We make prosthetic components and sell them through orthopaedic dealers, who fit each leg to its wearer. They ask for a complete above-knee leg prosthesis with an electronically controlled knee, for active people who walk all day and use stairs.

1. Volume: 400 legs a year. Start with a left leg and a 26 cm foot.
2. Wearers weigh up to 125 kg. Strength is to ISO 10328 for that weight.
3. The knee bends at least 110 degrees. Under control it resists 100 N m up to 90 degrees. In a harder stumble it gives way without breaking.
4. If power or control fails, the leg must still support its wearer.
5. It runs 120 hours on a charge at 3000 strides a day, and charges from USB-C at 5 V.
6. Life: 3 million strides.
7. Mass: 4.5 kg at most without the shoe. To fit under trousers, knee and calf stay within 85 mm wide and 115 mm deep.
8. Rain, sweat, road salt, -10 to 40 °C. Wearers kneel on it.
9. Connections suit dealers' stock: four M6 screws on a 36 mm square at the thigh, M36 x 1.5 thread below them, four-screw pyramids (17 mm across flats, 14 degree faces, 25 mm dome radius) and 30 mm tube.
10. With hand tools the dealer tilts each pyramid connection 6 degrees any way, turns the thigh part on the knee, and sets the shank's length.
11. Works cost: 5,000 euros at most, complete but for the shoe.
12. We weld, grind, turn, mill, cut and bend sheet and print plastics. Suppliers cast, forge, extrude, stamp, wind springs, mould plastics and rubber, harden, plate and assemble electronics. Nobody here lays up composites.

**Design reasoning**

**What the wearer's weight does to the leg**

1. A 125 kg wearer on the toe puts 125 x 9.81 = 1226 N about 133 mm ahead of the knee axis. That is 163 N m, and it straightens the knee against its stop. In flexion the knee must brake 100 N m. These two cases size the load path.

**Braking the knee without spending the battery**

2. A geared motor at the knee could brake and also lift. Through 100:1 gearing it would have to hold 1 N m whenever the wearer stands on a bent knee, and it adds mass and cost. A shut oil valve holds the same load without current. The wearer's thigh therefore moves the knee, and motors move only valves.
3. A rotary vane 40 mm wide, from 10 to 25 mm radius, would need 9.5 MPa (100 N m / 10.5 N m per MPa). Its long straight edges are hard to seal. A round piston seals with standard rings, so I choose a linear damper in the calf.
4. The crank pin lies 24.8 mm from the axis. The lever is 16.9 mm at the straight knee and 18.4 mm at 90 degrees. The worst force is 100 / 0.0169 = 5.9 kN, or 13.1 MPa on the 24 mm bore. A 20 mm bore would see 18.9 MPa, too near the relief setting.
5. A sprung ball opens at 20 MPa, which is 9.05 kN on the piston. The knee then yields at about 150 N m when straight and 220 N m in mid-travel. At 125 degrees the lever is only 3.5 mm, so it yields at 31 N m there. The stop pin takes overload in extension only when the knee is straight, and on a bent knee with the extension valve shut nothing else would limit the pressure on the rod side. A second ball there opens at 20 MPa too. On the 374 mm² round the rod that is 7.5 kN, so up to 90 degrees the knee yields in extension at 126 to 185 N m. Both balls empty into the accumulator through one bore.
6. The steel liner tube has a 1.5 mm wall: 20 x 24 / (2 x 1.5) = 160 MPa. The rod displaces 3.3 ml over the 42 mm stroke, or 10.5 mm of the 20 mm accumulator. Its other 9 mm take the growth of 50 ml of oil from -15 to 65 °C.

**Valves that fall back to support**

7. Flexion and extension each have a 6 mm rotary core in a sleeve, both of hardened stainless. Two opposed ports balance the side pressure. Each pair is lapped to 0.006 mm clearance, because a looser fit lets a locked knee sink.
8. A 10 mm gearmotor turns each core: 30 N mm rated, 60 peak. A torsion spring returns the flexion valve from open to support when current stops; a valve that is shut stays shut, and the knee stays locked. At support the spring gives 16 N mm against an estimated 8 to 13 of friction. Fully open, spring and friction ask up to 28 + 13 = 41 N mm, above the rating but below the peak.

**A knee narrow enough for trousers**

9. One milled 7075 frame carries both pivots and the stop. Two bolted plates would need aligning; here the three pin bores are made in one set-up. The cheeks are 10 mm thick at the knee and 58 mm across. Shells and caps bring the width to 77 mm.
10. The 37 mm wide head is fixed on a 12 mm shaft, which turns in two needle bearings. At the stop, with the load in the leg's middle plane, they see up to (7.6 + 1.2) / 2 = 4.4 kN each.
11. A 10 mm pin across the frame runs in an arc of the head and ends the travel in metal at 0 and 125 degrees. Polyurethane bumpers cushion the last 1.5 degrees. The toe load puts 163 / 0.0215 = 7.6 kN on the pin and bends it to about 520 MPa, so it is hardened to 55 HRC.

**Connections a dealer can set**

12. One tempered stainless pyramid serves all three joints, which saves part numbers. The receivers allow 7 degrees. A slit anchor locks the M36 thread at any rotation.
13. The 30 x 2 mm tube of 7075 carries 163,000 / 1155 = 141 MPa in bending. It is supplied for the wearer's length, and the dealer trims its clamped end; at 31 mm, as drawn, it is nearly the shortest possible. Its clamp is titanium grade 5, which bears the lasting spread of its set screws in sweat and salt.

**Foot and socket within the cost**

14. A driven ankle would add a strong motor and a larger battery. A carbon spring foot needs neither. We don't laminate, so keel, heel spring and sole plate are a bought set for 125 kg. Keel and heel spring are bolted to a milled ankle block, and the sole plate to the keel.
15. Each socket is a single piece from a limb scan. Printing in PA12 needs no mould. Its wall is 4 mm, and 8 mm near the floor.

**Power, wiring and water**

16. A 2 Ah cell at an estimated 300 mAh a day lasts 6.7 days. It lies in a pocket on the frame's front, under a 2 mm guard.
17. The main board sits in a bay closed by the knee cap's collar and a foam gasket. Motors and servo board sit under a hood. Leads pass through grommets, and the servo lead has a loop for the damper's rocking. No cable crosses the knee: a magnet in the shaft's end faces a sensor on the frame.
18. Four feet on the glass-filled knee cap carry a kneeling load into the frame, past the foam.

**Making**

- Frame, head, valve block and ankle block: milled 7075. At 400 a year no casting or forging tool is needed, and the bores would be machined anyway.
- Pins, shaft, sleeves and cores: turned, hardened, ground.
- Receivers, barrel, cover and pistons: turned; the receivers' set-screw holes are made in jigs.
- Shells, covers and hood: injection moulded, with draft. They are the same on every leg, so the tools serve several years.
- Button, plug and grommets: pressed. Gasket and cell pads: laser-cut foam. Distal cup and heel wedge: foamed in moulds, the cup's printed for each limb.
- Springs: wound by a supplier. Circuit boards: assembled by another.
- Bought: bearings, bushes, seals, gearmotors, cell, liner, suction valve, foot springs and foot shell.

**Assembly and service**

1. Press bearings into the frame; add strain gauges and the lower pyramid.
2. Build the damper: sleeves, liner, barrel, relief and check valves, cores, accumulator, then spring and piston. Fill it under vacuum.
3. Add valve spring, motors, servo board and hood. Pin the head to the rod.
4. Slide head and damper into the frame; fit lower pin, shaft and stop pin.
5. Fit cell, gasket, main board and leads, then knee cap, angle board, medial shell, rear cover and lateral shell.
6. Join foot, tube, knee and socket; align and lock.

For service the side caps peel off to free the upper shell screws. The damper comes out together with the knee head, after its lower pin, the shaft and the stop pin.

**Check against the brief**

1. Volume, left leg, 26 cm foot: met; no process needs more than 400 a year.
2. 125 kg: body weight on the toe is covered by calculation for the tube (141 MPa against a yield of about 500) and the stop pin (520 against about 1,400). The bearings' 4.4 kN has still to be compared with their static rating. ISO 10328: to be tested, since its strength tests load the leg well beyond body weight; the whole load path, socket included, has to be worked out at those loads first.
3. Bend of 110 degrees: met, 125. Resisting 100 N m to 90 degrees: met by calculation, at 13.1 MPa or less in flexion, where the relief valve opens at 20. Stairs: the oil's heat in a long descent has to be worked out against the accumulator's 65 °C. Giving way: to be tested, in flexion and in extension; a relief valve guards each side of the piston.
4. Support after a failure: missed. The spring's margin over friction may be only 3 N mm. A stronger one must give twice the highest friction at support: 2 x 13 = 26 N mm, or more if the new motor under 6 is harder to turn back. Its wire and turns have to be worked out together with that motor, and its return to support tested.
5. 120 hours: about 160 by estimate with the flexion motor as drawn, to be worked out again for the new one and for the cell's lower capacity at -10 °C, and tested. USB-C: met, 5 V at 0.3 A.
6. 3 million strides: missed by the flexion motor, and to be tested for the rest of the leg. The gearmotors need about 300 of their rated 1000 hours, but the flexion motor exceeds its rated torque over about half or more of its way from support to open. It must be replaced by one rated for the stronger spring and the friction together; its size and current have to be worked out, may cost hours on a charge and, as this hood is full, may call for a taller one that still clears the socket at full bend.
7. Mass: estimated at 3.4 kg and possibly 3.9, to be weighed. Width 77 mm and depth 104 mm from the foremost to the rearmost point: met.
8. Weather and kneeling: missed by the damper's bare aluminium, and to be tested for the rest. The angle board and gauges lie outside the closed bays, protected by varnish and silicone only. The damper's block, barrel, cover and accumulator cap lie outside them too, in bare 7075, and must be anodised. No IP number is claimed.
9. Connections: met, with four M6 on a 36 mm square, M36 x 1.5 below, pyramids of 17 mm, 14 degrees and 25 mm radius, and 30 mm tube.
10. Tilt: met, 7 degrees. At full tilt and full bend the socket clears the covers by an estimated 0.9 mm, to be tested. Rotation and length: met, but a shank shorter than this one is hardly possible.
11. Cost: not costed; parts, suppliers' work and shop hours have to be added up against 5,000 euros before release. The undriven ankle, bought foot springs, common pyramid and tool-free socket serve it.
12. Shop: met; all carbon is bought.

The model that follows still has the weaker valve spring, the smaller flexion motor and the damper's bare aluminium. All three changes hold up its release: no one should walk on this leg until they are built in and tested.

design.py (build123d, millimetres) builds the pieces and their assembly, and ends with product, the parts list, where each made piece names the folder of its shop programs. Its other words: bodies: what moves as one, the first standing still; joins: how the copies of a body hold; joints: a tree, each at 0 in the pose drawn; holds_by: the pair that keeps a setting, or hand, or load; stops: copies that meet at the end of a range; loops: pins that close a linkage; springs: their two ends; cables: drawn only; order: each copy with the way it comes from, and how far; show: about six seconds of the product at work; stands: false if it is held, hung or bolted down; mounted: what a wall, door or bench holds; bends: pressed aside as the other moves; carries: the load of its use; yearly: how many are made in a year; spec: the ratings, loads, sizes and flows of such a product; drives: what moves each axis. Part 1 of 4:

FILE: design.py
"""Left above-knee prosthesis: thigh socket, hydraulic knee with two motor-driven valves, pylon, spring foot and sneaker.

Each link is built in its own frame: x to the rear, y to the medial side, z up along the link.
"""
import math
from bisect import bisect
from functools import cache
from itertools import accumulate

from build123d import *


KNEE_HEIGHT = 506
THIGH_LEAN, SHANK_LEAN = 55, 25
FLEXION = THIGH_LEAN + SHANK_LEAN
FULL_FLEXION = 125
WEARER_KG, KNEE_TORQUE, OIL_BAR = 125, 100, 135  # ratings to 90 degrees of flexion
RELIEF_BAR = 200  # in a stumble the knee yields at 150 to 220 N m in flexion and 126 to 185 in extension, and at less beyond 90 degrees, where the crank is short

# Fits; a fit's clearance comes off the shaft
RUN, SLIP, PRESS, GLUE = 0.03, 0.02, 0.03, 0.05
LAP = 0.006  # each valve core is lapped to its sleeve once that is pressed in: shut, the knee sinks 0.1 degree a second at the rated torque
LEAD = 0.4  # lead-in chamfer
SEAL_LEAD, SEAL_LEAD_ANGLE = 0.5, 30  # lead-in for an O-ring
SUNK = 0.05  # of a countersunk head
COARSE = {1.6: 0.35, 2: 0.4, 2.5: 0.45, 3: 0.5, 4: 0.7, 5: 0.8, 6: 1, 8: 1.25}

# Sculpted bodies. A row is (station, from, to, crown, half width, fullness at from, fullness at to).
CALF = (  # z, front x, rear x
    (-206, -26, 29, 0, 28.5, 3.4, 3.4), (-201, -30, 35, 1, 31.5, 3.4, 3.4), (-186, -33, 43, 2, 32.5, 3.2, 3.4),
    (-150, -38, 50, 4, 33.5, 3, 3.6), (-125, -42, 51.5, 4, 34.5, 2.8, 3.6), (-103, -45, 51, 4, 35, 2.8, 3.6),
    (-90, -46, 47, 3, 35.5, 2.8, 3.6), (-72, -48, 38, 2, 36, 2.8, 3.8), (-55, -50, 30, 0, 36.5, 2.8, 4),
    (-38, -52, 25, -1, 37, 2.8, 4.5), (-15, -52, 24, 0, 37.5, 2.8, 5), (0, -49, 24, 0, 37.5, 2.8, 5),
    (9, -43, 23, 0, 37.5, 2.8, 5), (16, -35, 19, -1, 36.5, 2.8, 5), (21, -26, 13, -2, 34, 2.8, 4.5),
    (24.5, -14, 4, -4, 28, 2.8, 4))
THIGH = (  # z, front x, rear x
    (68, -36.5, 36.5, 0, 36.5, 2, 2), (78, -41.5, 41.5, 0, 41.5, 2, 2),
    (92, -48.5, 45, -1.5, 46.5, 2, 2), (115, -55, 49, -3, 52, 2, 2), (170, -62, 55, -3, 59, 2, 2), (230, -68, 60, -3, 65, 2.1, 2.1),
    (290, -74, 66, -3, 70, 2.2, 2.2), (360, -81, 74, -3, 76, 2.2, 2.2))
FOOT = (  # forward of the shank, sole z, top z
    (-51, -424, -372, -410, 8, 2.5, 2.5), (-46, -434, -345, -412, 21, 3, 3), (-34, -438, -332, -414, 31, 4, 4),
    (-10, -438, -328, -416, 35, 5, 4), (16, -439, -332, -418, 35, 5, 4), (36, -441, -347, -421, 36, 5, 3.4),
    (62, -444, -368, -425, 38, 5, 3), (100, -449, -387, -432, 42, 5, 3), (140, -450, -400, -435, 45, 5, 3),
    (175, -449, -411, -436, 40, 5, 3), (198, -447, -419, -436, 29, 4, 3), (209, -441, -427, -434, 12, 2.5, 2.5))
UPPER = (  # the sneaker's upper
    (-60, -430, -366, -412, 10, 2.5, 2.5), (-55, -440, -336, -416, 25, 3, 3), (-40, -446, -320, -420, 37, 4, 4),
    (-10, -446, -316, -422, 42, 5, 4), (25, -448, -320, -424, 42, 5, 4), (58, -450, -342, -428, 43, 5, 3),
    (82, -453, -364, -431, 46, 5, 2.6), (106, -456, -378, -434, 49, 5, 2.6), (150, -457, -390, -437, 51, 5, 2.8),
    (185, -455, -398, -436, 45, 5, 3), (211, -448, -405, -431, 33, 4, 3), (226, -437, -415, -427, 12, 2.5, 2.5))
SOLE = (  # the sneaker's sole, with its flared heel and its arch
    (-90, -470, -452, -461, 16, 2.5, 2.5), (-84, -478, -436, -462, 31, 3, 2.5), (-74, -483, -421, -463, 42, 4, 2.6),
    (-54, -485, -408, -463, 49, 4, 3), (-20, -484, -414, -462, 51, 4, 3.6), (20, -482, -423, -460, 50, 4, 4),
    (38, -474, -427, -455, 49, 4, 4), (52, -465, -429, -450, 50, 4, 4), (66, -473, -431, -453, 53, 4, 4),
    (88, -480, -433, -457, 57, 4, 4), (130, -479, -434, -457, 60, 4, 4), (170, -474, -432, -453, 56, 4, 4),
    (200, -465, -429, -446, 46, 4, 4), (221, -452, -425, -438, 31, 3, 3), (232, -440, -425, -432, 12, 2.5, 2.5))
ALONG_FOOT = Plane(origin=(0, 0, 0), x_dir=(0, 0, 1), z_dir=(-1, 0, 0))

# Socket: each is one of a kind, and here sintered in nylon from a scan of the limb
SOCKET_WALL, LINER_WALL = 4, 3
SOCKET_STOUT, SOCKET_EASE, SOCKET_FLOOR_T, SOCKET_FILLET = 8, 125, 10, 3  # the wall at the closed end, the z up to which it thins, the floor and its corner
BRIM_Z, BRIM_SLOPE, LINER_PROUD = 295, 18, 12  # high on the lateral side
BRIM_FLARE, SEAT_FLARE, SEAT_ANGLE = 10, 24, 35  # the brim rolls outward, and widens to a seat for the ischium, medial of the rear
LINER_GAP, LINER_LIPS, LINER_LIP_W, LINER_PRESS = 0.5, (130, 138, 146), 3, 0.3  # the liner's lips seal on the wall
LINER_DOME, LINER_END_T, CUP_TOP = (92, 122), 7, 110  # the liner's round end lies in a soft cup
SUCTION_Z, SUCTION_TILT, SUCTION_D = 119, 9, 12  # vents the room under the lips, on the medial side
# The socket's floor lies between a plate and the anchor, on the 36 mm square of four-hole prosthetic adapters; sleeves take the screws' preload
SOCKET_SQUARE, SOCKET_SCREW, SOCKET_BORE, SOCKET_SLEEVE_D, PRINT_FIT = 36, (6, 25), 6.6, 12, 0.4
SOCKET_PLATE_R, SOCKET_PLATE_T = (31, 33.5), 6
SOCKET_THREAD, SOCKET_PITCH, SOCKET_THREAD_L = 36, 1.5, 19  # M36 x 1.5 prosthetic socket thread
ANCHOR_H, ANCHOR_SIDE = 21, ((24, 0), (28, 3), (30, 10), (35.5, 20))  # radius, z; it carries on the socket's outline
ANCHOR_JAW, ANCHOR_SLOT, ANCHOR_PINCH, ANCHOR_SEAT = 10, 2.5, (-22.5, 5), 12  # the slit jaws lock the knee's rotation on the socket
ANCHOR_SCREW, ANCHOR_BORES = (5, 20), (5.5, 11)

# Pyramid joint: the four-screw prosthetic pyramid on its R25 dome
DOME_R, DOME_D, DOME_RIM, TILT = 25, 34, 1.5, 7
BOSS_D, BOSS_TOP, BOSS_FLATS, BOSS_ANGLE, NECK_R = 19, 17, 17, 14, 1.5
SPIGOT, SPIGOT_PITCH, SPIGOT_L = 16, 1.5, 10.5
SHIM = 0.5  # peeled beforehand, to the reading of a thread gauge, so that the flats stand square at 80 to 120 N m
RECEIVER_BORE, RECEIVER_DEPTH, RECEIVER_SEAT, RECEIVER_H, RECEIVER_D = 27, 19, 32, 21, 40
GRIP_Z, GRIP_SCREW = 12, (8, 14)  # where the four set screws bear
LOCK_SCREW, LOCK_SLOT, LOCK_Z = (4, 8, 2.5, 2), (3, 4, 1.7), 5.5  # its dog point enters one of four slots, long enough for any peel

# Pylon: 30 mm prosthetic tube
PYLON_D, PYLON_WALL, PYLON_SPIGOT, PYLON_MOUTH = 30, 2, 29, 1.3
# The end adapter runs from its receiver to the spigot through a floor, a cone and a round undercut: 270 MPa under the toe's load
ADAPTER_CONE, ADAPTER_FLOOR, ADAPTER_FILLET, ADAPTER_RELIEF, SPIGOT_BORE, SPIGOT_TAPER = (18, 26), 28, 2, 0.65, (16, 24), 22
CLAMP_D, CLAMP_H, CLAMP_SLIT, SKIRT_D = 46, 47, 1.5, 34
JAW_D, JAW_Z, JAW_NECK, JAW_LUG, JAW_ANGLE = 40, (27, 41), 36, 27, 60  # the neck lets the jaws close
SLIT_SAW, SLIT_END = 80, (24, 22)  # the slit ends in the saw's round, at x and z
PINCH_X, PINCH_Z, PINCH_SEAT, PINCH_SCREW, PINCH_BORES = 20.5, 34, 8.5, (6, 20), (6.6, 11)

# Knee head, about the knee axis with the leg straight
HEAD_W, HEAD_TOP, HEAD_R = 37, 25, 30.5  # round about the axis, so that no gap opens at the knee cap
CRANK, EAR_R = (19, 16), 9
SLOT_W, SLOT_X = 12.4, 10  # for the rod eye
SLOT_RELIEF = (7.5, 7, 5.5)  # x, z, corner: clears the rod when the knee is straight
# A pin across the frame runs in an arc of the head, and meets its ends in metal; rubber bumpers cushion the last 1.5 degrees
STOP_D, STOP_R, STOP_ANGLE, STOP_SLOT = 10, 21.5, 225, 10.4
STOP_BUMPER, STOP_BUMPER_BORE, STOP_NECK, STOP_SQUEEZE = (6, 12), 3, 4, 0.6
SHAFT_D, SHAFT_L, SHAFT_SCREW, SHAFT_HOLE = 12, 57, (6, 25, 4, 3.25), (4.1, 2.5)  # the screw's dog point places the shaft along and about its axis
SHAFT_SLOT = (7, 2, 1.5)  # a screwdriver turns the hole to the screw
KNEE_MAGNET, MAGNET_HOLDER = (6, 2.5), (8, 3.5)  # the holder keeps the steel off the poles: 45 to 85 mT at the encoder
PIN_D, CLIP_ROOM, CLIP_SINK, PIN_END, STOP_CLIP_ROOM = 8, 15, 2, 0.9, 18
CLIPS = {8: (7.6, 0.9, 3.2), 10: (9.6, 1.1, 3.3)}  # DIN 471, by its pin: the groove's diameter and width, and the lugs' height
BUSH_D = 10
NEEDLE_BEARING_BORE, NEEDLE_BEARING_OD, NEEDLE_BEARING_L = SHAFT_D, 16, 10  # HN1210
NEEDLE_BEARING_NEEDLE, NEEDLE_BEARING_N, NEEDLE_BEARING_WALL = 1.5, 28, 0.5
NEEDLE_SEAT = NEEDLE_BEARING_OD - 0.04  # R7
THRUST_D, THRUST_T, THRUST_SINK = 24, 1.5, 1.1  # ISO 6525 12 x 24 x 1.5; sunk in the head, the two leave it 0.2 of play
KNEE_SEAL = (29, 23, 2)  # greased felt round each thrust washer; it centres the washer in the recess

# Frame, about the knee axis; under the shell
CHEEK_IN, CHEEK_OUT, CHEEK_STEP, CHEEK_END, CHEEK_LEAD = 19, 29, -22, -36, 3  # at the knee; the lead-in closes the felts
FRAME_IN, FRAME_OUT, FRAME_CORNER = 21, 26, 5.5  # below it
FRAME_FRONT, WEB_X, WEB_END, CHANNEL_X = -27, -21, -112, -15
BAY_X, BAY_HALF, BAY_Z = -33, 24, (-53, 5)  # the back wall of the main board's bay
BAY_STEPS = ((FRAME_FRONT, -48), (-HEAD_R - 0.7, -19))  # it is hollowed from behind for the head: x, and down to which z
FLOOR_TOP, FRAME_END, FLOOR_HALF, FOOT_BEVEL = -196, -206, 18, 5
PIVOT = (-6, -185)
FRAME_SIDE = ((18, 18, 17.9), (-18, 18, 16), (FRAME_FRONT, -8, 10), (FRAME_FRONT, WEB_END - 8, 40), (-FLOOR_HALF, -190, 40),
              (-FLOOR_HALF, FRAME_END, 1), (FLOOR_HALF, FRAME_END, 1), (FLOOR_HALF, -80, 40), (13, -50, 30), (13, -24, 30), (18, -8, 15))
WINDOWS = ((-6, -62, 42, 20), (-2, -130, 58, 22))  # x, z, length, width
GAUGE, GAUGE_X = (6, 8, 0.5), 13.5  # front and rear strain gauges on the floor: their sum is the load, their difference the toe's moment

# Shells and covers
WALL, DRAFT, COVER_DRAFT, SEAM = 2, 1.5, 1, 0.15
OPENING, OPENING_R, LIP, LIP_T = 22, 14, 2, 1.4
KNEE_CAP_X, KNEE_CAP_END = -26.5, -60
REAR_TOP, REAR_END = -115, -188
HOLLOW = ((OPENING - 1, -14), (28.5, -55, 30), (28.5, -92, 15), (OPENING - 1, -110))  # y, z: at full flexion the socket lies in it, however the pyramid is tilted
COVER_STOPS = ((-166, 0), (-119, 0), (REAR_TOP + 1, 7))  # two ribs under the rear cover and one over its end: z, and how far they reach past its lip
CAP_D, CAP_T, CAP_SEAT, HUB_D, HUB_TOP = 35, 2.2, 36.3, 38, 37.8
RECESS = (4, -130, 102, 30)  # x, z, length, width
RECESS_Y, RECESS_TURN, RECESS_TILT, RECESS_SIDE = 31.6, 4, 1.5, 3
RECESS_SCREWS, CAP_SCREW, SHELL_SCREW, LOWER_SHELL_SCREW = 38, (0, 12.5), (3, 10), (3, 8)
PANEL_X, BUTTON_Z, BUTTON_D, PORT_Z, PORT, PORT_R = -50, -15, 9, -32, (14, 8), 1.5  # on the front; the port takes a USB-C plug of 12.35 x 6.5
PORT_FLANGE, PORT_TAB = 1.2, (8, 4, 0.8)  # the plug's tab: width, length, room for a nail
TETHER_W, TETHER_L, TETHER_STUD = 3, 13, 2.5
VENT_AT, VENT_D, VENT_PATCH = (-5.5, -44), 2, (6, 0.2)  # y, z: a membrane lets the beeper out and the bay breathe, and keeps water off
RIB_T, RIB_X, RIB_Z = 1.3, -42, (-7, -23.5, -39.5)
# The knee cap's collar shuts the main board in, on a foam gasket; four feet lead a kneeling load past the foam into the frame
COLLAR_HALF, COLLAR_Z, COLLAR_R = 20, (-49, 2.5), 2.5  # inside
GASKET_T, GASKET_SQUEEZE, GASKET_EDGE = 2, 0.65, 0.4
CAP_FEET_Y, CAP_FEET_Z, CAP_FOOT_L = (22.6, 23.7), (-6, -40), 8
BAY_LEADS = {"angle": (8.5, 4, 0.8), "cell": (-1, 3, 1), "servo": (-12.5, 4, 1)}  # y of the socket, cores, their diameter
CORE_PITCH, GROMMET_SQUEEZE, GROMMET_FLANGE, GROMMET_LEAN = 1.5, 0.25, 1, 4
BAY_GROMMET, BAY_GROMMET_Y = (16, 6), -2  # half width and height of its notch
SWITCH_H, SWITCH_GAP = 5, 0.8  # PTS645 tactile switch; the gap is twice what the cap gives in kneeling

# Damper, about its lower pivot
BORE, ROD_D, LINER_D = 24, 10, 27
BLOCK_FRONT, BLOCK_REAR, BLOCK_W, BLOCK_BOTTOM, DECK, EYE_BOSS, BLOCK_BEVEL = -20, 45, 40, 3, 57, 8, 4
BLOCK_HEEL, BLOCK_BROW = (41, 29), (43, 50)  # to clear the rear cover, its rear falls back to this x below, and above, this z
BLOCK_CORNER = (38.5, 13)  # x and y at which its rear corners are cut
BORE_FLOOR, LINER_SEAT, ANNULUS_FLOOR, LINER_TOP = 33, 38.5, 43, 122
LINER_FOOT, LINER_LAND, LINER_GROOVE = 28.5, 1, (2.1, 1.15)  # an O-ring of 1.5 parts the room under the piston from the annulus
BARREL_THREAD, BARREL_BORE, BARREL_WAIST, BARREL_D, BARREL_HEAD, BARREL_END, BARREL_TOP = 33, 29, 33, 36.5, 34.5, 48.5, 134
BARREL_FLATS, BARREL_COLLAR, BARREL_RIM = 34, 7, 1.5  # for a spanner; the rim under the flats stays round
FINE, THREAD_L, SEAL_L, SEAL_GAP = 1, 8, 2.5, 1.2  # fine pitch; an O-ring of 1.5 lies in a groove behind each thread
COVER_THREAD, COVER_TOP, COVER_END, COVER_LAND, COVER_SINK = 30, 138, 120.5, 2, 5
WIPER, GUIDE = (16, 3), (19, 6.5)
GUIDE_BORE = ROD_D + 2 * RUN  # pressed in, it leaves 0.05 to the chromed rod
ROD_SEAL_ID, ROD_SEAL_OD, ROD_SEAL_H = ROD_D, 18, 5
LINER_PORT_Z, PORT_D = 119, 2.5
VALVE_X, CHECK_X, VALVE_Y = 24, 35, 8
GALLERY_D, GALLERY_Z = 4, (35.5, 45.5)  # from under the piston, from above it
GALLERY_PLUG = (5, 5.5)  # an expander, set against the step of its seat
SLEEVE_D, SLEEVE_WAIST, SLEEVE_LANDS, SLEEVE_SLOT, VALVE_FLOOR = 10, 8, (33.5, 48), (1.5, 0.4), 30
CORE_D, CORE_BORE, CORE_END, VALVE_PORT_Z, CORE_SEAL_Z, STEM_D = 6, 3, 31, 40, 52, 5
TANG, TANG_PLAY = (1.5, 1.3), 0.05  # the core floats on its tang in the coupler's slot
# The ports meter the swing and close at 49 degrees; two slits that taper out meter the stance from there to 86 degrees
METER_W, METER_R, METER_ANGLES = 0.4, 1.6, (-10, -68)  # width; radius of the floor's knee, and the ways that its two flanks face
DRAIN_Z, DRAIN, DRAIN_D = 48.5, (1.2, 0.3), 1  # leads leakage to the accumulator, so that the core's O-ring turns unloaded
CHECK_BORE, CHECK_FLOOR, CHECK_SEAT, BALL_D, BALL_LIFT = 6.5, 30, 4, 5, 3
RELIEF_X, RELIEF_SEAT, RELIEF_BALL, RELIEF_LIFT, RELIEF_VENT = 28.2, 1.6, 3, 0.3, 3  # from each side of the piston to the accumulator
RELIEF_SCREW, RELIEF_SET = (5, 6), 37  # and the x to which its end is screwed in
PLUG, PLUG_RING, FILL_X = (8, 8), 1, 30  # DIN 908 M8 x 1 on a copper ring
TANK_Z, TANK_D, TANK_STOP, TANK_NECK, TANK_END, TANK_THREAD = 18, 20, 21.5, 18, 38.5, 22  # accumulator
TANK_PISTON_L, TANK_CROWN, TANK_CUP, TANK_RESERVE, TANK_CAP_RECESS, TANK_KEY = 14, 5, 16, 4, 6, 6  # its stroke takes the rod's oil from -15 to 65 C
TANK_NOSE, TANK_PULLER = (8, 5), (4, 5)  # a draw screw through the cap's hexagon holds the piston at its reserve until the filling hole is shut
EYE_R, EYE_W, EYE_L, STUD, STUD_L = 7.5, 12, 20.5, 8, 9.5
PISTON_TOP, PISTON_L, PISTON_SPIGOT, PISTON_FLATS = -84, 13, (18, 4), 15  # from the upper pin
PISTON_SEAL_Z, BAND_Z, BAND = -4.4, -9.3, (4, 1)  # from the piston's top
GLIDE_T = 1.5  # a PTFE ring slides on the bore, and the O-ring under it only presses
RING_GROOVE, CORE_GROOVE = (2.7, 1.65), (1.4, 0.8)  # width and depth for cords of 2 and 1
# springs: wire, outside diameter, active coils, free length
RETURN_SPRING, TANK_SPRING, CHECK_SPRING = (2, 22.5, 9.5, 100), (1.4, 15.4, 6, 45), (0.35, 4.5, 12, 20)
RELIEF_SPRING = (0.8, 4, 5, 8.9)  # 40 N on the ball

# Valve drive
MOTOR_Z, MOTOR_D, MOTOR_L, MOTOR_NOSE, MOTOR_TAB = 72, 10, 32, (6, 0.5), 1.2  # the nose: its thread and pitch
MOTOR_SHAFT, MOTOR_FLAT = (2, 8), 0.75
BRACKET_X, BRACKET_HALF, BRACKET_IN, BRACKET_T = (20, 30), 18.5, 13.5, 2
BRACKET_SCREW, BRACKET_SCREW_AT, BRACKET_BORE = (2.5, 20), (23, 16), 2.9
DOWEL, DOWEL_X = (2, 12), 27.3  # two line the motors up with the valves, and one is the valve spring's post
COUPLER_D, COUPLER_Z, COUPLER_SCREW, COUPLER_SCREW_Z, VALVE_MAGNET = 10, (62.4, 66.6), (2, 3), 65.1, (10, 5, 3)
VALVE_TURN, VALVE_SUPPORT = 100, 76
# Without current a torsion spring turns the flexion valve, and its motor, back to support. There both legs rest on the post, and the coupler's dog runs on alone
VALVE_SPRING, VALVE_SPRING_LEG, VALVE_SPRING_Z, VALVE_SPRING_PRELOAD = (0.6, 7, 7), 9.5, 61.9, 100  # wire, outside diameter, coils; 16 N mm at support, 28 when open
DOG = (4, 2, 1.2)  # from which radius, width, height
# The hood shuts motors, couplers and servo board in; its rim is bedded on the deck in neutral silicone
HOOD_FRONT, HOOD_REAR, HOOD_WALL, HOOD_DRAFT = 17, ((0, 42.6), (5.5, 42.5), (50.5, 34.9)), 1, 0.6  # the rear: height over the deck, x
HOOD_CORNER, HOOD_SCOOP, HOOD_BEVEL = 4.5, 18.5, (28.5, 32)  # the scoop clears the barrel; the bevel (x at the top, angle) clears the socket at full flexion
HOOD_GROMMET, HOOD_GROMMET_X = (3, 11.5), 33.9

# Boards: outline (x0, y0, x1, y1), thickness, screw holes
MAIN_BOARD = ((-19.5, -23, 19.5, 23), 1.6, ((-16.5, 0), (16.5, 0), (-16.5, -12), (16.5, -12)))
ANGLE_BOARD = ((-21, -32, 7, 7), 1, ((-15, 1), (4, -12)))
SERVO_BOARD = ((-18.2, 0, 18.2, 27), 1, ((-15.5, 6.5), (15.5, 6.5)))
MAIN_Z, SERVO_Z, SPACER, SPACER_D, BOARD_R = -21, 63, 2, 5, 2
SERVO_SOCKET, VIBRATOR_SOCKET = 9, 15.4  # the mouth of the servo board's socket, over its edge; y of the vibration motor's
CELL, CELL_Z, CELL_TAPE, PAD_R = (34, 52, 10), -110, 1, 2  # foam on both faces takes the cell's swelling
CELL_FLOOR, CELL_ROOM = -24, (18, -55, 4)  # its pocket in the frame: x; half width, top, corner
GUARD_T, GUARD_HALF, GUARD_BEVEL, GUARD_SCREWS, GUARD_SCREW_BORE = 2, 25.8, 2, (23.2, 20), 2.4  # bridges the cell and takes a knock on the shin
VIBRATOR, VIBRATOR_AT, VIBRATOR_SEAT = (10, 3), (8, -42), (11, 2.5)  # y, z: sunk in the wall behind the main board
TIE_X, TIE_Z, TIE = (4, 16.3), -68, (2.5, 1)  # grips the servo board's lead on the frame, ahead of its loop

# Foot. Its three springs are a set of carbon laminate leaves for the rated wearer, whose weight bends the forefoot by 22 mm and the heel by 10
ANKLE_Z, ANKLE_END, ANKLE_X, ANKLE_W, ANKLE_SLOPE = -283, -301, (-17, 19), 48, 30
ANKLE_LEG, KEEL_SEAT = 11, (-284, -319)  # the keel's seat: its thickness, top and bottom
KEEL_BOLT_Y, KEEL_BOLT_Z, KEEL_BOLT, KEEL_PLATE_T = 15, (-292, -311), (8, 25), 3  # they keep the seat shut to 350 N m
KEEL_RUN, KEEL_TOE = ((14, 45), 10, (-88, 72)), ((-16, 75), 60)  # straights, and bends (degrees, radius), above and below its ramp
KEEL_T = (10, 10, 8.5, 7.8, 6, 5, 4.5, 4.5)  # tapered: at its top, and at the end of each straight and bend
HEEL_T, HEEL_W, HEEL_X, HEEL_LEG, HEEL_R, HEEL_TOE = 4.5, 36, 2, 18, (27, 34), 14
HEEL_BOLT_X, HEEL_BOLT_Y, HEEL_BOLT = 9, 11, (5, 12)
PLATE_T, PLATE_W, PLATE_HEEL, PLATE_TOE, PLATE_DIP, PLATE_R = 4, 50, (38, -427), -194, 9, 40
PLATE_FLAT, TOE_Z, TOE_BOLTS, TOE_BOLT_Y, TOE_BOLT = 56, -440, (-143, -165), 14, (5, 16)
TOE_WASHER, TOE_NUT = (10, 5.3, 1), (8, 4.7)  # ISO 7089 and ISO 4032
WEDGE_Z, BUMPER_AT, BUMPER_D = (-360, -321), (11, -335), 22
FOOT_TOP, FOOT_WALL = -349, 4.5

# Sneaker
COLLAR = ((-62, -290), (-62, -345, 3), (-44, -347, 8), (-30, -378, 14), (18, -384, 16), (38, -366, 10), (80, -358), (80, -290))
TREAD = ((-240, -446), (-205, -453, 40), (-140, -465, 60), (-85, -465, 20), (-52, -457, 10), (-20, -469, 20), (100, -468), (100, -500), (-240, -500))
LACES, LACE_D, THROAT = (74, 90, 106, 122, 138, 154), 4, 15
PANELS = (((-150, -404), (-138, -400), (-112, -425), (-126, -426)), ((-122, -396), (-108, -392), (-76, -422), (-94, -424)),
          ((-92, -386), (-72, -378), (-44, -402), (-60, -418)), ((-30, -392), (16, -396), (6, -408), (-34, -416)),
          ((-180, -420), (-162, -413), (-142, -427), (-168, -428)))
FLUTES = (((12, -430), (42, -433), (64, -451), (38, -439)), ((-16, -435), (18, -451), (44, -461), (14, -457)), ((-76, -437), (-52, -440), (-30, -455), (-54, -446)))  # in the midsole's flanks
PANEL_DEPTH = 2.5


# ---------------------------------------------------------------- sketches and holes
def sin(a):
    return math.sin(math.radians(a))


def cos(a):
    return math.cos(math.radians(a))


def tan(a):
    return math.tan(math.radians(a))


def outline(*corners, straight=False):
    """A polygon; a corner's third number is its radius, or with straight its chamfer."""
    turns = []
    for before, corner, after in zip(corners[-1:] + corners[:-1], corners, corners[1:] + corners[:1]):
        here, size = Vector(*corner[:2]), corner[2] if len(corner) > 2 else 0
        a, b = (Vector(*before[:2]) - here).normalized(), (Vector(*after[:2]) - here).normalized()
        half = a.get_angle(b) / 2
        back = size if straight or not size else size / tan(half)
        turns.append((here + a * back, here + (a + b).normalized() * (size / sin(half) - size) if size and not straight else None, here + b * back))
    with BuildSketch() as sketch:
        with BuildLine():
            for (start, middle, end), following in zip(turns, turns[1:] + turns[:1]):
                if middle is not None:
                    ThreePointArc(start, middle, end)
                elif start != end:
                    Line(start, end)
                if (end - following[0]).length > 1e-6:
                    Line(end, following[0])
        make_face()
    return sketch.sketch


def side_view(*corners):
    """An outline in x and z."""
    return Plane.XZ * outline(*corners)


def half_section(*corners):
    """The half section of a turned piece: (radius, z), or (radius, z, chamfer)."""
    return Plane.XZ * outline(*corners, straight=True)


def hole(at, along, d, depth, **more):
    """A drilled hole; more: tap, tap_depth, pitch, countersink."""
    return dict(at=tuple(at), along=tuple(along), d=d, depth=depth, **more)


def tapped(at, along, d, depth, pitch=None, drill=None):
    """A tapped hole, drilled three pitches deeper than its thread."""
    step = pitch or COARSE[d]
    return hole(at, along, round(d - step, 2), drill or depth + 3 * step, tap=d, tap_depth=depth, pitch=step)


def drilled(holes):
    """What the drills, taps and countersinks take out."""
    cuts = []
    for h in holes:
        r, mouth = h["d"] / 2, h.get("tap", h["d"]) / 2
        sink = h.get("countersink", 0) / 2
        top = [(sink, 0), (mouth, sink - mouth)] if sink else [(mouth, 0)]
        thread = [(mouth, h["tap_depth"]), (r, h["tap_depth"])] if "tap" in h else []
        with BuildPart() as cut:
            revolve(half_section((0, 0), *top, *thread, (r, h["depth"]), (0, h["depth"] + r / tan(59))), Axis.Z)
        cuts.append(Plane(h["at"], z_dir=h["along"]) * cut.part)
    return cuts


def rod(at, along, d, length, taper=0.0):
    """A round boss or bore; taper is its draft."""
    plane = Plane(at, z_dir=along)
    return Solid.make_cone(d / 2, d / 2 - length * tan(taper), length, plane) if taper else Solid.make_cylinder(d / 2, length, plane)


def funnel(at, along, d, size=SEAL_LEAD):
    """The long lead-in at the mouth of a bore."""
    return rod(at, along, d + 2 * size, size / tan(SEAL_LEAD_ANGLE), SEAL_LEAD_ANGLE)


def slab(x0, x1, y0, y1, z0, z1):
    return Solid.make_box(x1 - x0, y1 - y0, z1 - z0, Plane((x0, y0, z0)))


def prism(sketch, start, end):
    """A sketch drawn out along its normal from start to end."""
    face = sketch.faces()[0]
    return Solid.extrude(Pos(face.normal_at() * start) * face, face.normal_at() * (end - start))


def facing(at, along, across=None):
    """The place of a piece whose z points along."""
    return Location(Plane(at, x_dir=across, z_dir=along))


X, Y, Z = Vector(1, 0, 0), Vector(0, 1, 0), Vector(0, 0, 1)
SIDES = (-1, 1)
UPWARD = (Align.CENTER, Align.CENTER, Align.MIN)
DOWNWARD = (Align.CENTER, Align.CENTER, Align.MAX)


# ---------------------------------------------------------------- sculpted bodies
def section(s, u0, u1, crown, half, n0, n1, whole, lean, shear):
    """The outline across Z at s: u0 to u1 along X, widest (half, in Y) at crown. n0, n1: fullness of each end, 2 an ellipse, 5 nearly square."""
    quarters = []
    for end, power in ((u0, n0), (u1, n1)):
        turns = [k * math.pi / 400 for k in range(201)]
        fine = []
        for k, t in enumerate(turns):
            y = half * math.sin(t) ** (2 / power)
            reach = abs(end - crown) - min(lean * y, 0.5 * abs(end - crown))
            fine.append(Vector(crown + math.copysign(reach, end - crown) * (math.cos(t) ** (2 / power) if k < 200 else 0), y, s + shear * y))
        run = [0, *accumulate((b - a).length for a, b in zip(fine, fine[1:]))]
        spots = [(bisect(run, at := run[-1] * k / 7) - 1, at) for k in range(1, 7)]
        quarters.append(([fine[0], *(fine[i] + (fine[i + 1] - fine[i]) * ((at - run[i]) / (run[i + 1] - run[i])) for i, at in spots), fine[-1]], run[-1] / 7))
    (first, a), (second, b) = quarters
    points, ways = first + second[-2::-1], [Vector(lean, 1, shear) * a, Vector(lean, -1, -shear) * b]
    arch = Edge.make_spline(points, ways, parameters=list(range(15)), scale=False)
    return Wire([arch, arch.mirror(Plane.XZ) if whole else Edge.make_line(points[-1], points[0])])


def row_at(rows, s):
    """The row at s, on curves that pass through the given rows and never overshoot them."""
    k = min(max(bisect([r[0] for r in rows], s) - 1, 0), len(rows) - 2)
    rate = lambda i: [(v - u) / (rows[i + 1][0] - rows[i][0]) for u, v in zip(rows[i], rows[i + 1])]
    slope = lambda i: [2 * p * q / (p + q) if p * q > 0 else 0 for p, q in zip(rate(max(i - 1, 0)), rate(min(i, len(rows) - 2)))]
    h = rows[k + 1][0] - rows[k][0]
    t = min(max((s - rows[k][0]) / h, 0), 1)
    return [(1 + 2 * t) * (1 - t) ** 2 * a + t * (1 - t) ** 2 * h * p + t * t * (3 - 2 * t) * b + t * t * (t - 1) * h * q for a, b, p, q in zip(rows[k], rows[k + 1], slope(k), slope(k + 1))]


@cache
def body(rows, wall=0.0, whole=True, draft=0.0, at=Plane.XY, count=26):
    """A smooth solid along Z through rows (s, u0, u1, crown, half, n0, n1), or with wall the room inside it. whole=False gives the +Y half, with draft."""
    first, last = rows[0][0] + wall, rows[-1][0] - wall
    fine = []
    for k in range(401):
        s = first + (last - first) * k / 400
        ball = [(row_at(rows, s + wall * math.sin(t * math.pi / 12)), wall * math.cos(t * math.pi / 12)) for t in range(-6, 7)]
        u0, u1, half = max(r[1] + w for r, w in ball), min(r[2] - w for r, w in ball), min(r[4] - w for r, w in ball)
        row = row_at(rows, s)
        fine.append((s, u0, u1, min(max(row[3], 0.8 * u0 + 0.2 * u1), 0.2 * u0 + 0.8 * u1), half, *row[5:]))
    run = [0, *accumulate(math.hypot(b[0] - a[0], max(abs(b[i] - a[i]) for i in (1, 2, 4))) for a, b in zip(fine, fine[1:]))]
    lean, wires = math.tan(math.radians(draft)), []
    for k in range(count):
        i = min(bisect(run, here := run[-1] * k / (count - 1)) - 1, 399)
        row = [a + (b - a) * (here - run[i]) / (run[i + 1] - run[i]) for a, b in zip(fine[i], fine[i + 1])]
        wires.append(at * section(*row, whole, lean, lean * (first + last - 2 * row[0]) / (last - first)))
    return Solid.make_loft(wires)


def reach(rows, s, y, end, wall=0.0):
    """Where the skin, or the room inside wall, lies at station s and y to the side; end is 0 (from) or 1 (to)."""
    row = row_at(rows, s)
    depth, power = row[1 + end] - row[3], row[5 + end]
    return row[3] + math.copysign(abs(depth) - wall, depth) * (1 - (abs(y) / (row[4] - wall)) ** power) ** (1 / power)


# ---------------------------------------------------------------- the damper's linkage
def crank_pin(flexion):
    """The upper damper pin, seen from the lower pivot in the shank's frame."""
    x, z = CRANK
    return Vector(x * cos(flexion) + z * sin(flexion) - PIVOT[0], 0, z * cos(flexion) - x * sin(flexion) - PIVOT[1])


def tank_face(flexion):
    """The accumulator piston's crown: it takes the oil that the rod displaces."""
    return TANK_STOP - TANK_RESERVE - (crank_pin(0).length - crank_pin(flexion).length) * (ROD_D / TANK_D) ** 2


EYES = crank_pin(FLEXION).length
ROCK = math.degrees(math.atan2(crank_pin(FLEXION).X, crank_pin(FLEXION).Z))
TANK_FACE = tank_face(FLEXION)


# ---------------------------------------------------------------- pyramid joints, socket and pylon
DOME_CENTRE = DOME_RIM - math.sqrt(DOME_R**2 - (DOME_D / 2) ** 2)
NECK_Z = DOME_CENTRE + math.sqrt(DOME_R**2 - (BOSS_D / 2) ** 2)
MOUTH_Z = DOME_CENTRE + math.sqrt(DOME_R**2 - (RECEIVER_SEAT / 2) ** 2)
# A flat and the floor at its root, square to the flat
FLAT_X, FLAT_FLOOR = BOSS_FLATS / 2 * cos(BOSS_ANGLE) - BOSS_TOP * sin(BOSS_ANGLE), BOSS_D / 2 * sin(BOSS_ANGLE) + NECK_Z * cos(BOSS_ANGLE) + 0.1
LOCK_SLOT_Z = -LOCK_Z - SHIM / 2
GRIP = facing((BOSS_FLATS / 2 - (BOSS_TOP - GRIP_Z) * tan(BOSS_ANGLE), 0, GRIP_Z), (cos(BOSS_ANGLE), 0, -sin(BOSS_ANGLE)))
GRIPS = [Rot(0, 0, 90 * k) * GRIP for k in range(4)]


def relief(thread, pitch):
    """The radius of a thread's undercut."""
    return thread / 2 - 0.7 * pitch


def make_pyramid():
    r, neck = SPIGOT / 2, relief(SPIGOT, SPIGOT_PITCH)
    with BuildPart() as pyramid:
        revolve(half_section((0, -SPIGOT_L), (r, -SPIGOT_L, 1), (r, -SEAL_L), (neck, -SEAL_L), (neck, 0), (BOSS_D / 2, 0), (BOSS_D / 2, BOSS_TOP, 0.5), (0, BOSS_TOP)), Axis.Z)
        add(Pos(0, 0, DOME_CENTRE) * Solid.make_sphere(DOME_R) & rod((0, 0, 0), Z, DOME_D, BOSS_TOP))
        flat = side_view((FLAT_X, FLAT_FLOOR, NECK_R), (BOSS_D, FLAT_FLOOR), (BOSS_D, DOME_R), (FLAT_X, DOME_R))
        add([Rot(0, 0, 90 * k) * Rot(0, BOSS_ANGLE, 0) * prism(flat, -BOSS_D, BOSS_D) for k in range(4)], mode=Mode.SUBTRACT)
        with BuildSketch(*[Plane.YZ.rotated((0, 0, 90 * k)).offset(r) for k in range(4)]):
            with Locations((0, LOCK_SLOT_Z)):
                SlotOverall(LOCK_SLOT[1], LOCK_SLOT[0], rotation=90)
        extrude(amount=-LOCK_SLOT[2], mode=Mode.SUBTRACT)
    return pyramid.part


def grip_holes(d):
    """The four set-screw holes of a receiver of diameter d."""
    start = d / 2 - GRIP.position.X + 1
    depth = start - (RECEIVER_BORE / 2 - GRIP.position.X) + 3.5
    return [tapped((g * Pos(0, 0, start)).position, -g.z_axis.direction, GRIP_SCREW[0], depth, drill=depth + 2) for g in GRIPS]


def receiver(d, *rest):
    """A pyramid receiver of diameter d: coned square to its set screws, with the dome's seat and a rim that leaves room to tilt; rest is the section above it."""
    cone, rim = GRIP_Z + 1, MOUTH_Z + (d - RECEIVER_SEAT) / 2 * tan(TILT)
    mouth = (RECEIVER_BORE / 2, MOUTH_Z), (RECEIVER_SEAT / 2 + 0.5, MOUTH_Z), (d / 2 - (cone - rim) * tan(BOSS_ANGLE), rim)
    with BuildPart() as part:
        revolve(half_section(*mouth, (d / 2, cone), *rest, (RECEIVER_BORE / 2, RECEIVER_DEPTH)), Axis.Z)
        with Locations((0, 0, DOME_CENTRE)):
            Sphere(DOME_R, mode=Mode.SUBTRACT)
    return part.part


def make_socket_adapter():
    r, neck, top = SOCKET_THREAD / 2, relief(SOCKET_THREAD, SOCKET_PITCH), RECEIVER_H + SOCKET_THREAD_L
    cup = (RECEIVER_BORE / 2, top, LEAD), (RECEIVER_BORE / 2, RECEIVER_H + 1), (0, RECEIVER_H + 1), (0, RECEIVER_DEPTH)
    with BuildPart() as adapter:
        add(receiver(RECEIVER_D, (RECEIVER_D / 2, RECEIVER_H, 0.3), (neck, RECEIVER_H), (neck, RECEIVER_H + 3), (r, RECEIVER_H + 3), (r, top, 1), *cup))
        add(drilled(grip_holes(RECEIVER_D)), mode=Mode.SUBTRACT)
    return adapter.part


SOCKET_END, SOCKET_FLOOR = THIGH[0][0], THIGH[0][0] + SOCKET_FLOOR_T
SOCKET_PLACES = [(a * SOCKET_SQUARE / 2, b * SOCKET_SQUARE / 2) for a in SIDES for b in SIDES]
ANCHOR_FLANGE = ANCHOR_H - ANCHOR_JAW - ANCHOR_SLOT
ANCHOR_HOLES = [tapped((x, y, ANCHOR_H), -Z, SOCKET_SCREW[0], ANCHOR_FLANGE + 2.2) for x, y in SOCKET_PLACES]
ANCHOR_THROUGH = [dict(h, depth=ANCHOR_FLANGE + 0.5, tap_depth=ANCHOR_FLANGE) for h in ANCHOR_HOLES[:2]]  # over the jaws
ANCHOR_PINCH_HOLE = tapped((ANCHOR_PINCH[0], 0, ANCHOR_PINCH[1]), Y, ANCHOR_SCREW[0], ANCHOR_SCREW[1] - ANCHOR_SEAT + 1.5, drill=ANCHOR_SCREW[1] - ANCHOR_SEAT + 3.2)
SOCKET_PLATE_HOLES = [hole((x, y, SOCKET_PLATE_T), -Z, SOCKET_BORE, SOCKET_PLATE_T + 1, countersink=2.24 * SOCKET_SCREW[0] + 2 * SUNK) for x, y in SOCKET_PLACES]


def make_socket_anchor():
    r, large, (x, z) = SOCKET_THREAD / 2, ANCHOR_SIDE[-1][0], ANCHOR_PINCH
    with BuildPart() as anchor:
        revolve(half_section((r, 0), *ANCHOR_SIDE, (large, ANCHOR_H, LEAD), (r, ANCHOR_H)), Axis.Z)
        add(drilled([*ANCHOR_THROUGH, *ANCHOR_HOLES[2:], ANCHOR_PINCH_HOLE]), mode=Mode.SUBTRACT)
        for y, d in zip((0, ANCHOR_SEAT), ANCHOR_BORES):
            add(rod((x, -y, z), -Y, d, large), mode=Mode.SUBTRACT)
        add(slab(-large, 0, -CLAMP_SLIT / 2, CLAMP_SLIT / 2, 0, ANCHOR_JAW), mode=Mode.SUBTRACT)
        add(slab(-large, 0, -large, large, ANCHOR_JAW, ANCHOR_JAW + ANCHOR_SLOT), mode=Mode.SUBTRACT)  # frees the two jaws
    return anchor.part


def make_socket_plate():
    small, large = SOCKET_PLATE_R
    with BuildPart() as plate:
        revolve(half_section((0, 0), (small, 0), (large, large - small), (large, SOCKET_PLATE_T, LEAD), (0, SOCKET_PLATE_T)), Axis.Z)
        add(drilled(SOCKET_PLATE_HOLES), mode=Mode.SUBTRACT)
    return plate.part


SUCTION = facing((row_at(THIGH, SUCTION_Z)[3], row_at(THIGH, SUCTION_Z)[4], SUCTION_Z), (0, cos(SUCTION_TILT), -sin(SUCTION_TILT)))
SUCTION_HOLE = hole((SUCTION * Pos(0, 0, 1)).position, -SUCTION.z_axis.direction, SUCTION_D, 2 * SOCKET_WALL)
ROUND_LIMB = range(0, 360, 15)  # angles from the rear toward the medial side


def limb_point(angle, z, depth, lift=0.0, share=1.0):
    """A point at depth under the socket's skin at z; lift raises it, and share draws it in toward the middle."""
    _, front, rear, crown, half, power, _ = row_at(THIGH, z)
    full = share * (abs(cos(angle)) ** power + abs(sin(angle)) ** power) ** (-1 / power)
    return Vector(crown + ((rear - front) / 2 - depth) * full * cos(angle), (half - depth) * full * sin(angle), z + lift)


def limb_rings(profile):
    """Rings round the limb; profile gives their section at an angle, as rows for limb_point."""
    meridians = [[limb_point(angle, *row) for row in profile(angle)] for angle in ROUND_LIMB]
    return [Wire([Edge.make_spline(list(ring), periodic=True, parameters=list(range(len(ring) + 1)))]) for ring in zip(*meridians)]


def limb(profile):
    return Solid.make_loft(limb_rings(profile))


def steps(start, end, count):
    return [start + (end - start) * k / count for k in range(count + 1)]


def socket_wall(z):
    stout = SOCKET_FLOOR + SOCKET_FILLET
    return SOCKET_WALL + (SOCKET_STOUT - SOCKET_WALL) * (1 + cos(180 * min(max((z - stout) / (SOCKET_EASE - stout), 0), 1))) / 2


def socket_profile(angle):
    """Its bands: up the outside, over the rolled brim, and down the inside to the floor."""
    flare = BRIM_FLARE + (SEAT_FLARE - BRIM_FLARE) * cos((angle - SEAT_ANGLE) / 2) ** 12
    neck, half = BRIM_Z - row_at(THIGH, BRIM_Z)[4] * sin(angle) * tan(BRIM_SLOPE) - flare, SOCKET_WALL / 2
    level = LINER_LIPS[-1] + 2 * LINER_LIP_W
    upper = [level + (neck - level) * sin(a) for a in steps(0, 90, 8)[1:]]
    roll = lambda r: [(neck, SOCKET_WALL - flare + r * cos(a), r * sin(a)) for a in steps(0, 90, 6)]
    edge = [(neck, SOCKET_WALL - flare - half * sin(a), flare - half - half * cos(a)) for a in steps(0, 180, 6)]
    lower = [SOCKET_FLOOR + SOCKET_FILLET + (level - SOCKET_FLOOR - SOCKET_FILLET) * t**1.5 for t in steps(0, 1, 10)]
    corner = [(SOCKET_FLOOR + SOCKET_FILLET * (1 - sin(a)), SOCKET_STOUT + SOCKET_FILLET * (1 - cos(a)) * 2 / 3) for a in steps(0, 90, 4)]
    outside, inside = [(z, 0) for z in (*steps(SOCKET_END, level, 10), *upper)], [(z, socket_wall(z)) for z in (*lower, *upper)[::-1]]
    return outside, roll(flare - SOCKET_WALL), edge, roll(flare)[::-1], inside, corner


def make_socket():
    bands = [limb_rings(lambda angle: socket_profile(angle)[k]) for k in range(len(socket_profile(0)))]
    with BuildPart() as socket:
        add(Solid(Shell([Face(bands[0][0]), *[Shell.make_loft(rings).face() for rings in bands], Face(bands[-1][-1])])))
        add([rod((x, y, SOCKET_END), Z, SOCKET_SLEEVE_D + PRINT_FIT, SOCKET_FLOOR_T + SOCKET_FILLET) for x, y in SOCKET_PLACES], mode=Mode.SUBTRACT)
        add(drilled([SUCTION_HOLE]), mode=Mode.SUBTRACT)
    return socket.part


def liner_body(wall=0.0, end=0.0):
    """The liner with its round end, or the room inside wall and end."""
    tip, start = LINER_DOME
    dome = [(start - (start - tip - end) * sin(a) / sin(80), cos(a)) for a in steps(80, 0, 10)]
    shank = [(start + (THIGH[-1][0] - start) * t**1.5, 1) for t in steps(0, 1, 14)[1:]]
    return limb(lambda angle: [(z, socket_wall(z) + LINER_GAP + wall, 0, share) for z, share in (*dome, *shank)])


def make_gel_liner():
    with BuildPart() as liner:
        add(liner_body())
        add([limb(lambda angle: [(z, SOCKET_WALL - LINER_PRESS), (z + LINER_LIP_W, SOCKET_WALL - LINER_PRESS)]) for z in LINER_LIPS])
        add(Pos(0, 0, BRIM_Z + LINER_PROUD) * Rot(-BRIM_SLOPE, 0, 0) * slab(-150, 150, -150, 150, 0, 150), mode=Mode.SUBTRACT)
        add(liner_body(LINER_WALL, LINER_END_T), mode=Mode.SUBTRACT)
    return liner.part


def cup_body():
    return limb(lambda angle: [(z, socket_wall(z) + PRINT_FIT / 2) for z in steps(SOCKET_FLOOR + SOCKET_PLATE_T, CUP_TOP, 6)])


def make_distal_cup():
    """Covers the plate and its screws, and bears evenly on the end of the limb."""
    with BuildPart() as cup:
        add(cup_body())
        add(liner_body(-GLUE), mode=Mode.SUBTRACT)
    return cup.part


def make_suction_valve():
    r = SUCTION_D / 2 - GLUE
    with BuildPart() as valve:
        revolve(half_section((0, 0.3 - SOCKET_WALL), (r, 0.3 - SOCKET_WALL), (r, 0.1), (10, 0.1), (10, 4, 1.5), (4, 4), (4, 5.5, 0.5), (0, 5.5)), Axis.Z)
    return valve.part


PINCH_HOLE = tapped((PINCH_X, 0, PINCH_Z), Y, PINCH_SCREW[0], CLAMP_D / 2)
SLIT_CENTRE = Vector(SLIT_END[0], 0, SLIT_END[1] + SLIT_SAW / 2)


def jaws():
    """The tube clamp's jaws, drawn out to a lug for the screw."""
    r = JAW_D / 2
    half = (JAW_LUG, (r - JAW_LUG * cos(JAW_ANGLE)) / sin(JAW_ANGLE), 3), (r * tan(45 - JAW_ANGLE / 2), r, r), (-r, r, r)
    return outline(*half, *[(x, -y, corner) for x, y, corner in half[::-1]])


def make_tube_clamp():
    (low, high), neck, skirt = JAW_Z, JAW_NECK / 2, SKIRT_D / 2
    cove, middle = (low - RECEIVER_H) / 2, (low + RECEIVER_H) / 2
    with BuildPart() as clamp:
        add(receiver(CLAMP_D, (CLAMP_D / 2, middle), (skirt, middle), (skirt, CLAMP_H, 0.5), (PYLON_D / 2, CLAMP_H, 0.6), (PYLON_D / 2, RECEIVER_DEPTH)))
        with BuildSketch(Plane.XY.offset(middle)):
            add(jaws())
            Circle(skirt, mode=Mode.SUBTRACT)
        extrude(amount=high - middle, dir=Z)
        revolve(side_view((neck, RECEIVER_H, cove), (CLAMP_D, RECEIVER_H), (CLAMP_D, low), (neck, low, cove)), Axis.Z, mode=Mode.SUBTRACT)
        add(drilled([*grip_holes(CLAMP_D), PINCH_HOLE]), mode=Mode.SUBTRACT)
        for y, d in zip((0, PINCH_SEAT), PINCH_BORES):
            add(rod((PINCH_X, -y, PINCH_Z), -Y, d, CLAMP_D), mode=Mode.SUBTRACT)
        add(rod(SLIT_CENTRE - Y * CLAMP_SLIT / 2, Y, SLIT_SAW, CLAMP_SLIT), mode=Mode.SUBTRACT)
    return clamp.part


ADAPTER_TOP = ADAPTER_CONE[1] + PYLON_SPIGOT
SPIGOT_R = PYLON_D / 2 - PYLON_WALL - GLUE
ADAPTER_HOLE = hole((0, 0, ADAPTER_TOP), -Z, SPIGOT_BORE[0], ADAPTER_TOP - ADAPTER_FLOOR)

def make_end_adapter():
    (cone, shoulder), (small, large), r, corner = ADAPTER_CONE, SPIGOT_BORE, RECEIVER_BORE / 2, ADAPTER_FILLET
    root = SPIGOT_R - ADAPTER_RELIEF + corner
    spigot = (root, shoulder), (root, shoulder + corner), (SPIGOT_R, shoulder + corner), (SPIGOT_R, ADAPTER_TOP, LEAD), (large / 2, ADAPTER_TOP), (small / 2, ADAPTER_TOP - SPIGOT_TAPER)
    with BuildPart() as adapter:
        add(receiver(RECEIVER_D, (RECEIVER_D / 2, cone), (PYLON_D / 2, shoulder), *spigot, (0, ADAPTER_TOP - SPIGOT_TAPER), (0, RECEIVER_DEPTH)))
        fillet([e for e in adapter.edges().filter_by(GeomType.CIRCLE) if (e @ 0 - Vector(r, 0, RECEIVER_DEPTH)).length < 1e-3], corner)
        with Locations((0, 0, shoulder + corner)):
            Torus(root, corner, mode=Mode.SUBTRACT)
        add(drilled([ADAPTER_HOLE, *grip_holes(RECEIVER_D)]), mode=Mode.SUBTRACT)
    return adapter.part


PYLON_END = ANKLE_Z + SHIM + ADAPTER_CONE[1]
PYLON_L = FRAME_END - SHIM - RECEIVER_DEPTH - PYLON_END


def make_pylon():
    """Its mouth is chamfered to clear the end adapter's undercut."""
    r, bore = PYLON_D / 2, PYLON_D / 2 - PYLON_WALL
    with BuildPart() as pylon:
        revolve(half_section((bore, 0, PYLON_MOUTH), (r, 0), (r, PYLON_L), (bore, PYLON_L)), Axis.Z)
    return pylon.part


# ---------------------------------------------------------------- knee head and frame
def polar(r, angle):
    return Vector(r * cos(angle), r * sin(angle))


STOP_AT = polar(STOP_R, STOP_ANGLE)  # x and z of the stop pin, in the frame
STOP_SEAT = math.sqrt(STOP_SLOT**2 - STOP_NECK**2) / 2 - math.sqrt((STOP_D - RUN) ** 2 - STOP_NECK**2) / 2  # how far it runs past the centre of the arc's end
STOP_ENDS = STOP_ANGLE + math.degrees(STOP_SEAT / STOP_R), STOP_ANGLE + FULL_FLEXION - math.degrees(STOP_SEAT / STOP_R)
# For each end of the arc: its centre, and that of the bumpers behind it
STOP_NECKS = [(polar(STOP_R, a), polar(STOP_R, a) + polar(STOP_SEAT + (STOP_D + STOP_BUMPER[0]) / 2 - STOP_SQUEEZE, a + 90 * s)) for a, s in zip(STOP_ENDS, SIDES)]
ROD_ROOM = tuple((s * SLOT_W / 2, z, SLOT_RELIEF[2]) for s, z in ((1, SLOT_RELIEF[1]), (-1, SLOT_RELIEF[1]), (-1, -HEAD_R - SLOT_W), (1, -HEAD_R - SLOT_W)))
HEAD_HOLES = [
    tapped((-HEAD_R, 0, 0), X, SHAFT_SCREW[0], HEAD_R - SHAFT_D / 2 + 2.5, drill=HEAD_R - 1),
    tapped((0, -HEAD_W / 2, HEAD_TOP - LOCK_Z), Y, LOCK_SCREW[0], HEAD_W / 2 - SPIGOT / 2 + 2)]
HEAD_SPIGOT = tapped((0, 0, HEAD_TOP), -Z, SPIGOT, SPIGOT_L + 2, SPIGOT_PITCH, drill=SPIGOT_L + 4.5)


def head_side():
    """The round of the knee, drawn out to the crank's ear and cut flat for the pyramid."""
    crank = Vector(CRANK)
    touch = math.degrees(math.atan2(crank.Y, crank.X) - math.acos((HEAD_R - EAR_R) / crank.length))
    with BuildSketch() as side:
        Circle(HEAD_R)
        add(outline((0, 0), tuple(polar(HEAD_R, touch))[:2], ((HEAD_R - HEAD_TOP * sin(touch)) / cos(touch), HEAD_TOP, EAR_R), (0, HEAD_TOP)))
        with Locations((0, HEAD_TOP)):
            Rectangle(2 * HEAD_R, HEAD_R, align=(Align.CENTER, Align.MIN), mode=Mode.SUBTRACT)
    return Plane.XZ * side.sketch


def stop_arc():
    with BuildSketch() as arc:
        SlotArc(CenterArc((0, 0), STOP_R, STOP_ENDS[0], STOP_ENDS[1] - STOP_ENDS[0], mode=Mode.PRIVATE), STOP_SLOT)
    return Plane.XZ * arc.sketch


def through(x, z, d, half):
    """A bore along y with a lead-in at both ends."""
    r = d / 2
    with BuildPart() as cut:
        revolve(half_section((0, -half), (r + LEAD, -half), (r, LEAD - half), (r, half - LEAD), (r + LEAD, half), (0, half)), Axis.Z)
    return facing((x, 0, z), Y) * cut.part


def make_knee_head():
    half = HEAD_W / 2
    with BuildPart() as head:
        extrude(head_side(), half, both=True)
        extrude(stop_arc(), half, both=True, mode=Mode.SUBTRACT)
        with BuildSketch(Plane.XZ):
            for end, bumper in STOP_NECKS:
                SlotCenterPoint((end + bumper) / 2, bumper, STOP_NECK)
                with Locations(bumper):
                    Circle(STOP_BUMPER[0] / 2)
        extrude(amount=half, both=True, mode=Mode.SUBTRACT)
        add(slab(SLOT_X, HEAD_R, -SLOT_W / 2, SLOT_W / 2, -HEAD_R, HEAD_TOP), mode=Mode.SUBTRACT)
        extrude(Plane.YZ.offset(SLOT_RELIEF[0]) * outline(*ROD_ROOM), HEAD_R, dir=X, mode=Mode.SUBTRACT)
        for (x, z), d, room, sink in (((0, 0), SHAFT_D, KNEE_SEAL[0], THRUST_SINK), (CRANK, PIN_D, CLIP_ROOM, CLIP_SINK)):
            add([through(x, z, d, half - sink), *[rod((x, s * half, z), Y * -s, room, sink) for s in SIDES]], mode=Mode.SUBTRACT)
        add([rod((0, 0, HEAD_TOP), -Z, SPIGOT, HEAD_SPIGOT["tap_depth"]), rod((0, 0, HEAD_TOP), -Z, HEAD_SPIGOT["d"], HEAD_SPIGOT["depth"])], mode=Mode.SUBTRACT)
        add(drilled(HEAD_HOLES), mode=Mode.SUBTRACT)
    return head.part


def make_stop_bumper():
    with BuildPart() as bumper:
        with BuildSketch():
            Circle(STOP_BUMPER[0] / 2 + 0.1)
            Circle(STOP_BUMPER_BORE / 2, mode=Mode.SUBTRACT)
        extrude(amount=STOP_BUMPER[1])
    return bumper.part


MAGNET_HOLE = hole((0, 0, SHAFT_L / 2), -Z, *MAGNET_HOLDER)
SHAFT_FLOOR = SHAFT_D / 2 - SHAFT_HOLE[1]


def make_knee_shaft():
    r, end = (SHAFT_D - SLIP) / 2, SHAFT_L / 2
    with BuildPart() as shaft:
        revolve(half_section((0, -end), (r, -end, LEAD), (r, end, LEAD), (0, end)), Axis.Z)
        add([*drilled([MAGNET_HOLE]), rod((-SHAFT_FLOOR, 0, 0), -X, SHAFT_HOLE[0], r)], mode=Mode.SUBTRACT)
        with BuildSketch(Plane.XY.offset(-end)):
            SlotOverall(*SHAFT_SLOT[:2])
        extrude(amount=SHAFT_SLOT[2], mode=Mode.SUBTRACT)
    return shaft.part


def make_magnet_holder():
    r, top, seat = MAGNET_HOLDER[0] / 2 - GLUE, MAGNET_HOLDER[1], KNEE_MAGNET[0] / 2 + GLUE
    with BuildPart() as holder:
        revolve(half_section((0, 0), (r, 0), (r, top), (seat, top), (seat, top - KNEE_MAGNET[1]), (0, top - KNEE_MAGNET[1])), Axis.Z)
    return holder.part


def clipped_pin(d, span):
    """A pin with a circlip groove just outside each end of span."""
    r, g, a, wide = (d - RUN) / 2, CLIPS[d][0] / 2, span / 2, CLIPS[d][1]
    half = [(r, a), (g, a), (g, a + wide), (r, a + wide), (r, a + wide + PIN_END, 0.3), (0, a + wide + PIN_END)]
    with BuildPart() as pin:
        revolve(half_section(*[(c[0], -c[1], *c[2:]) for c in half[::-1]], *half), Axis.Z)
    return pin.part


UPPER_SPAN, LOWER_SPAN = HEAD_W - 2 * CLIP_SINK, 2 * FRAME_OUT


def make_upper_pin():
    return clipped_pin(PIN_D, UPPER_SPAN)


def make_lower_pin():
    return clipped_pin(PIN_D, LOWER_SPAN)


def make_stop_pin():
    return clipped_pin(STOP_D, LOWER_SPAN)


MAIN_AT = facing((BAY_X - SPACER, 0, MAIN_Z), -X, -Y)
ANGLE_AT = facing((0, CHEEK_OUT + SPACER + ANGLE_BOARD[1], 0), -Y, X)
RECESS_AT = Pos(RECESS[0], RECESS_Y, RECESS[1]) * Rot(-RECESS_TILT, RECESS_TURN, 0)
SHELL_SCREWS = [Vector(CAP_SCREW[0], CAP_SEAT - 0.5, CAP_SCREW[1]), *[(RECESS_AT * Pos(0, -0.15, s * RECESS_SCREWS)).position for s in SIDES]]
GUARD_AT = facing((FRAME_FRONT, 0, CELL_Z + CELL[1] / 2), -X, -Y)
GUARD_PLACES = [(a * GUARD_SCREWS[0], b * GUARD_SCREWS[1]) for a in SIDES for b in SIDES]
MAIN_HOLES = [tapped((BAY_X, -u, MAIN_Z + v), X, 2, 3.4) for u, v in MAIN_BOARD[2]]
GUARD_HOLES = [tapped((GUARD_AT * Pos(u, v)).position, X, 2, 4.8) for u, v in GUARD_PLACES]
FRAME_HOLES = [
    *MAIN_HOLES, *GUARD_HOLES,
    tapped((0, 0, FRAME_END), Z, SPIGOT, FLOOR_TOP - FRAME_END + 3, SPIGOT_PITCH),
    tapped((FLOOR_HALF, 0, FRAME_END + LOCK_Z), -X, LOCK_SCREW[0], FLOOR_HALF - SPIGOT / 2 + 2)]
ANGLE_HOLES = [tapped((u, CHEEK_OUT, v), -Y, 2, 4.5) for u, v in ANGLE_BOARD[2]]


def cheek_face(z):
    return CHEEK_OUT if z > CHEEK_STEP else FRAME_OUT
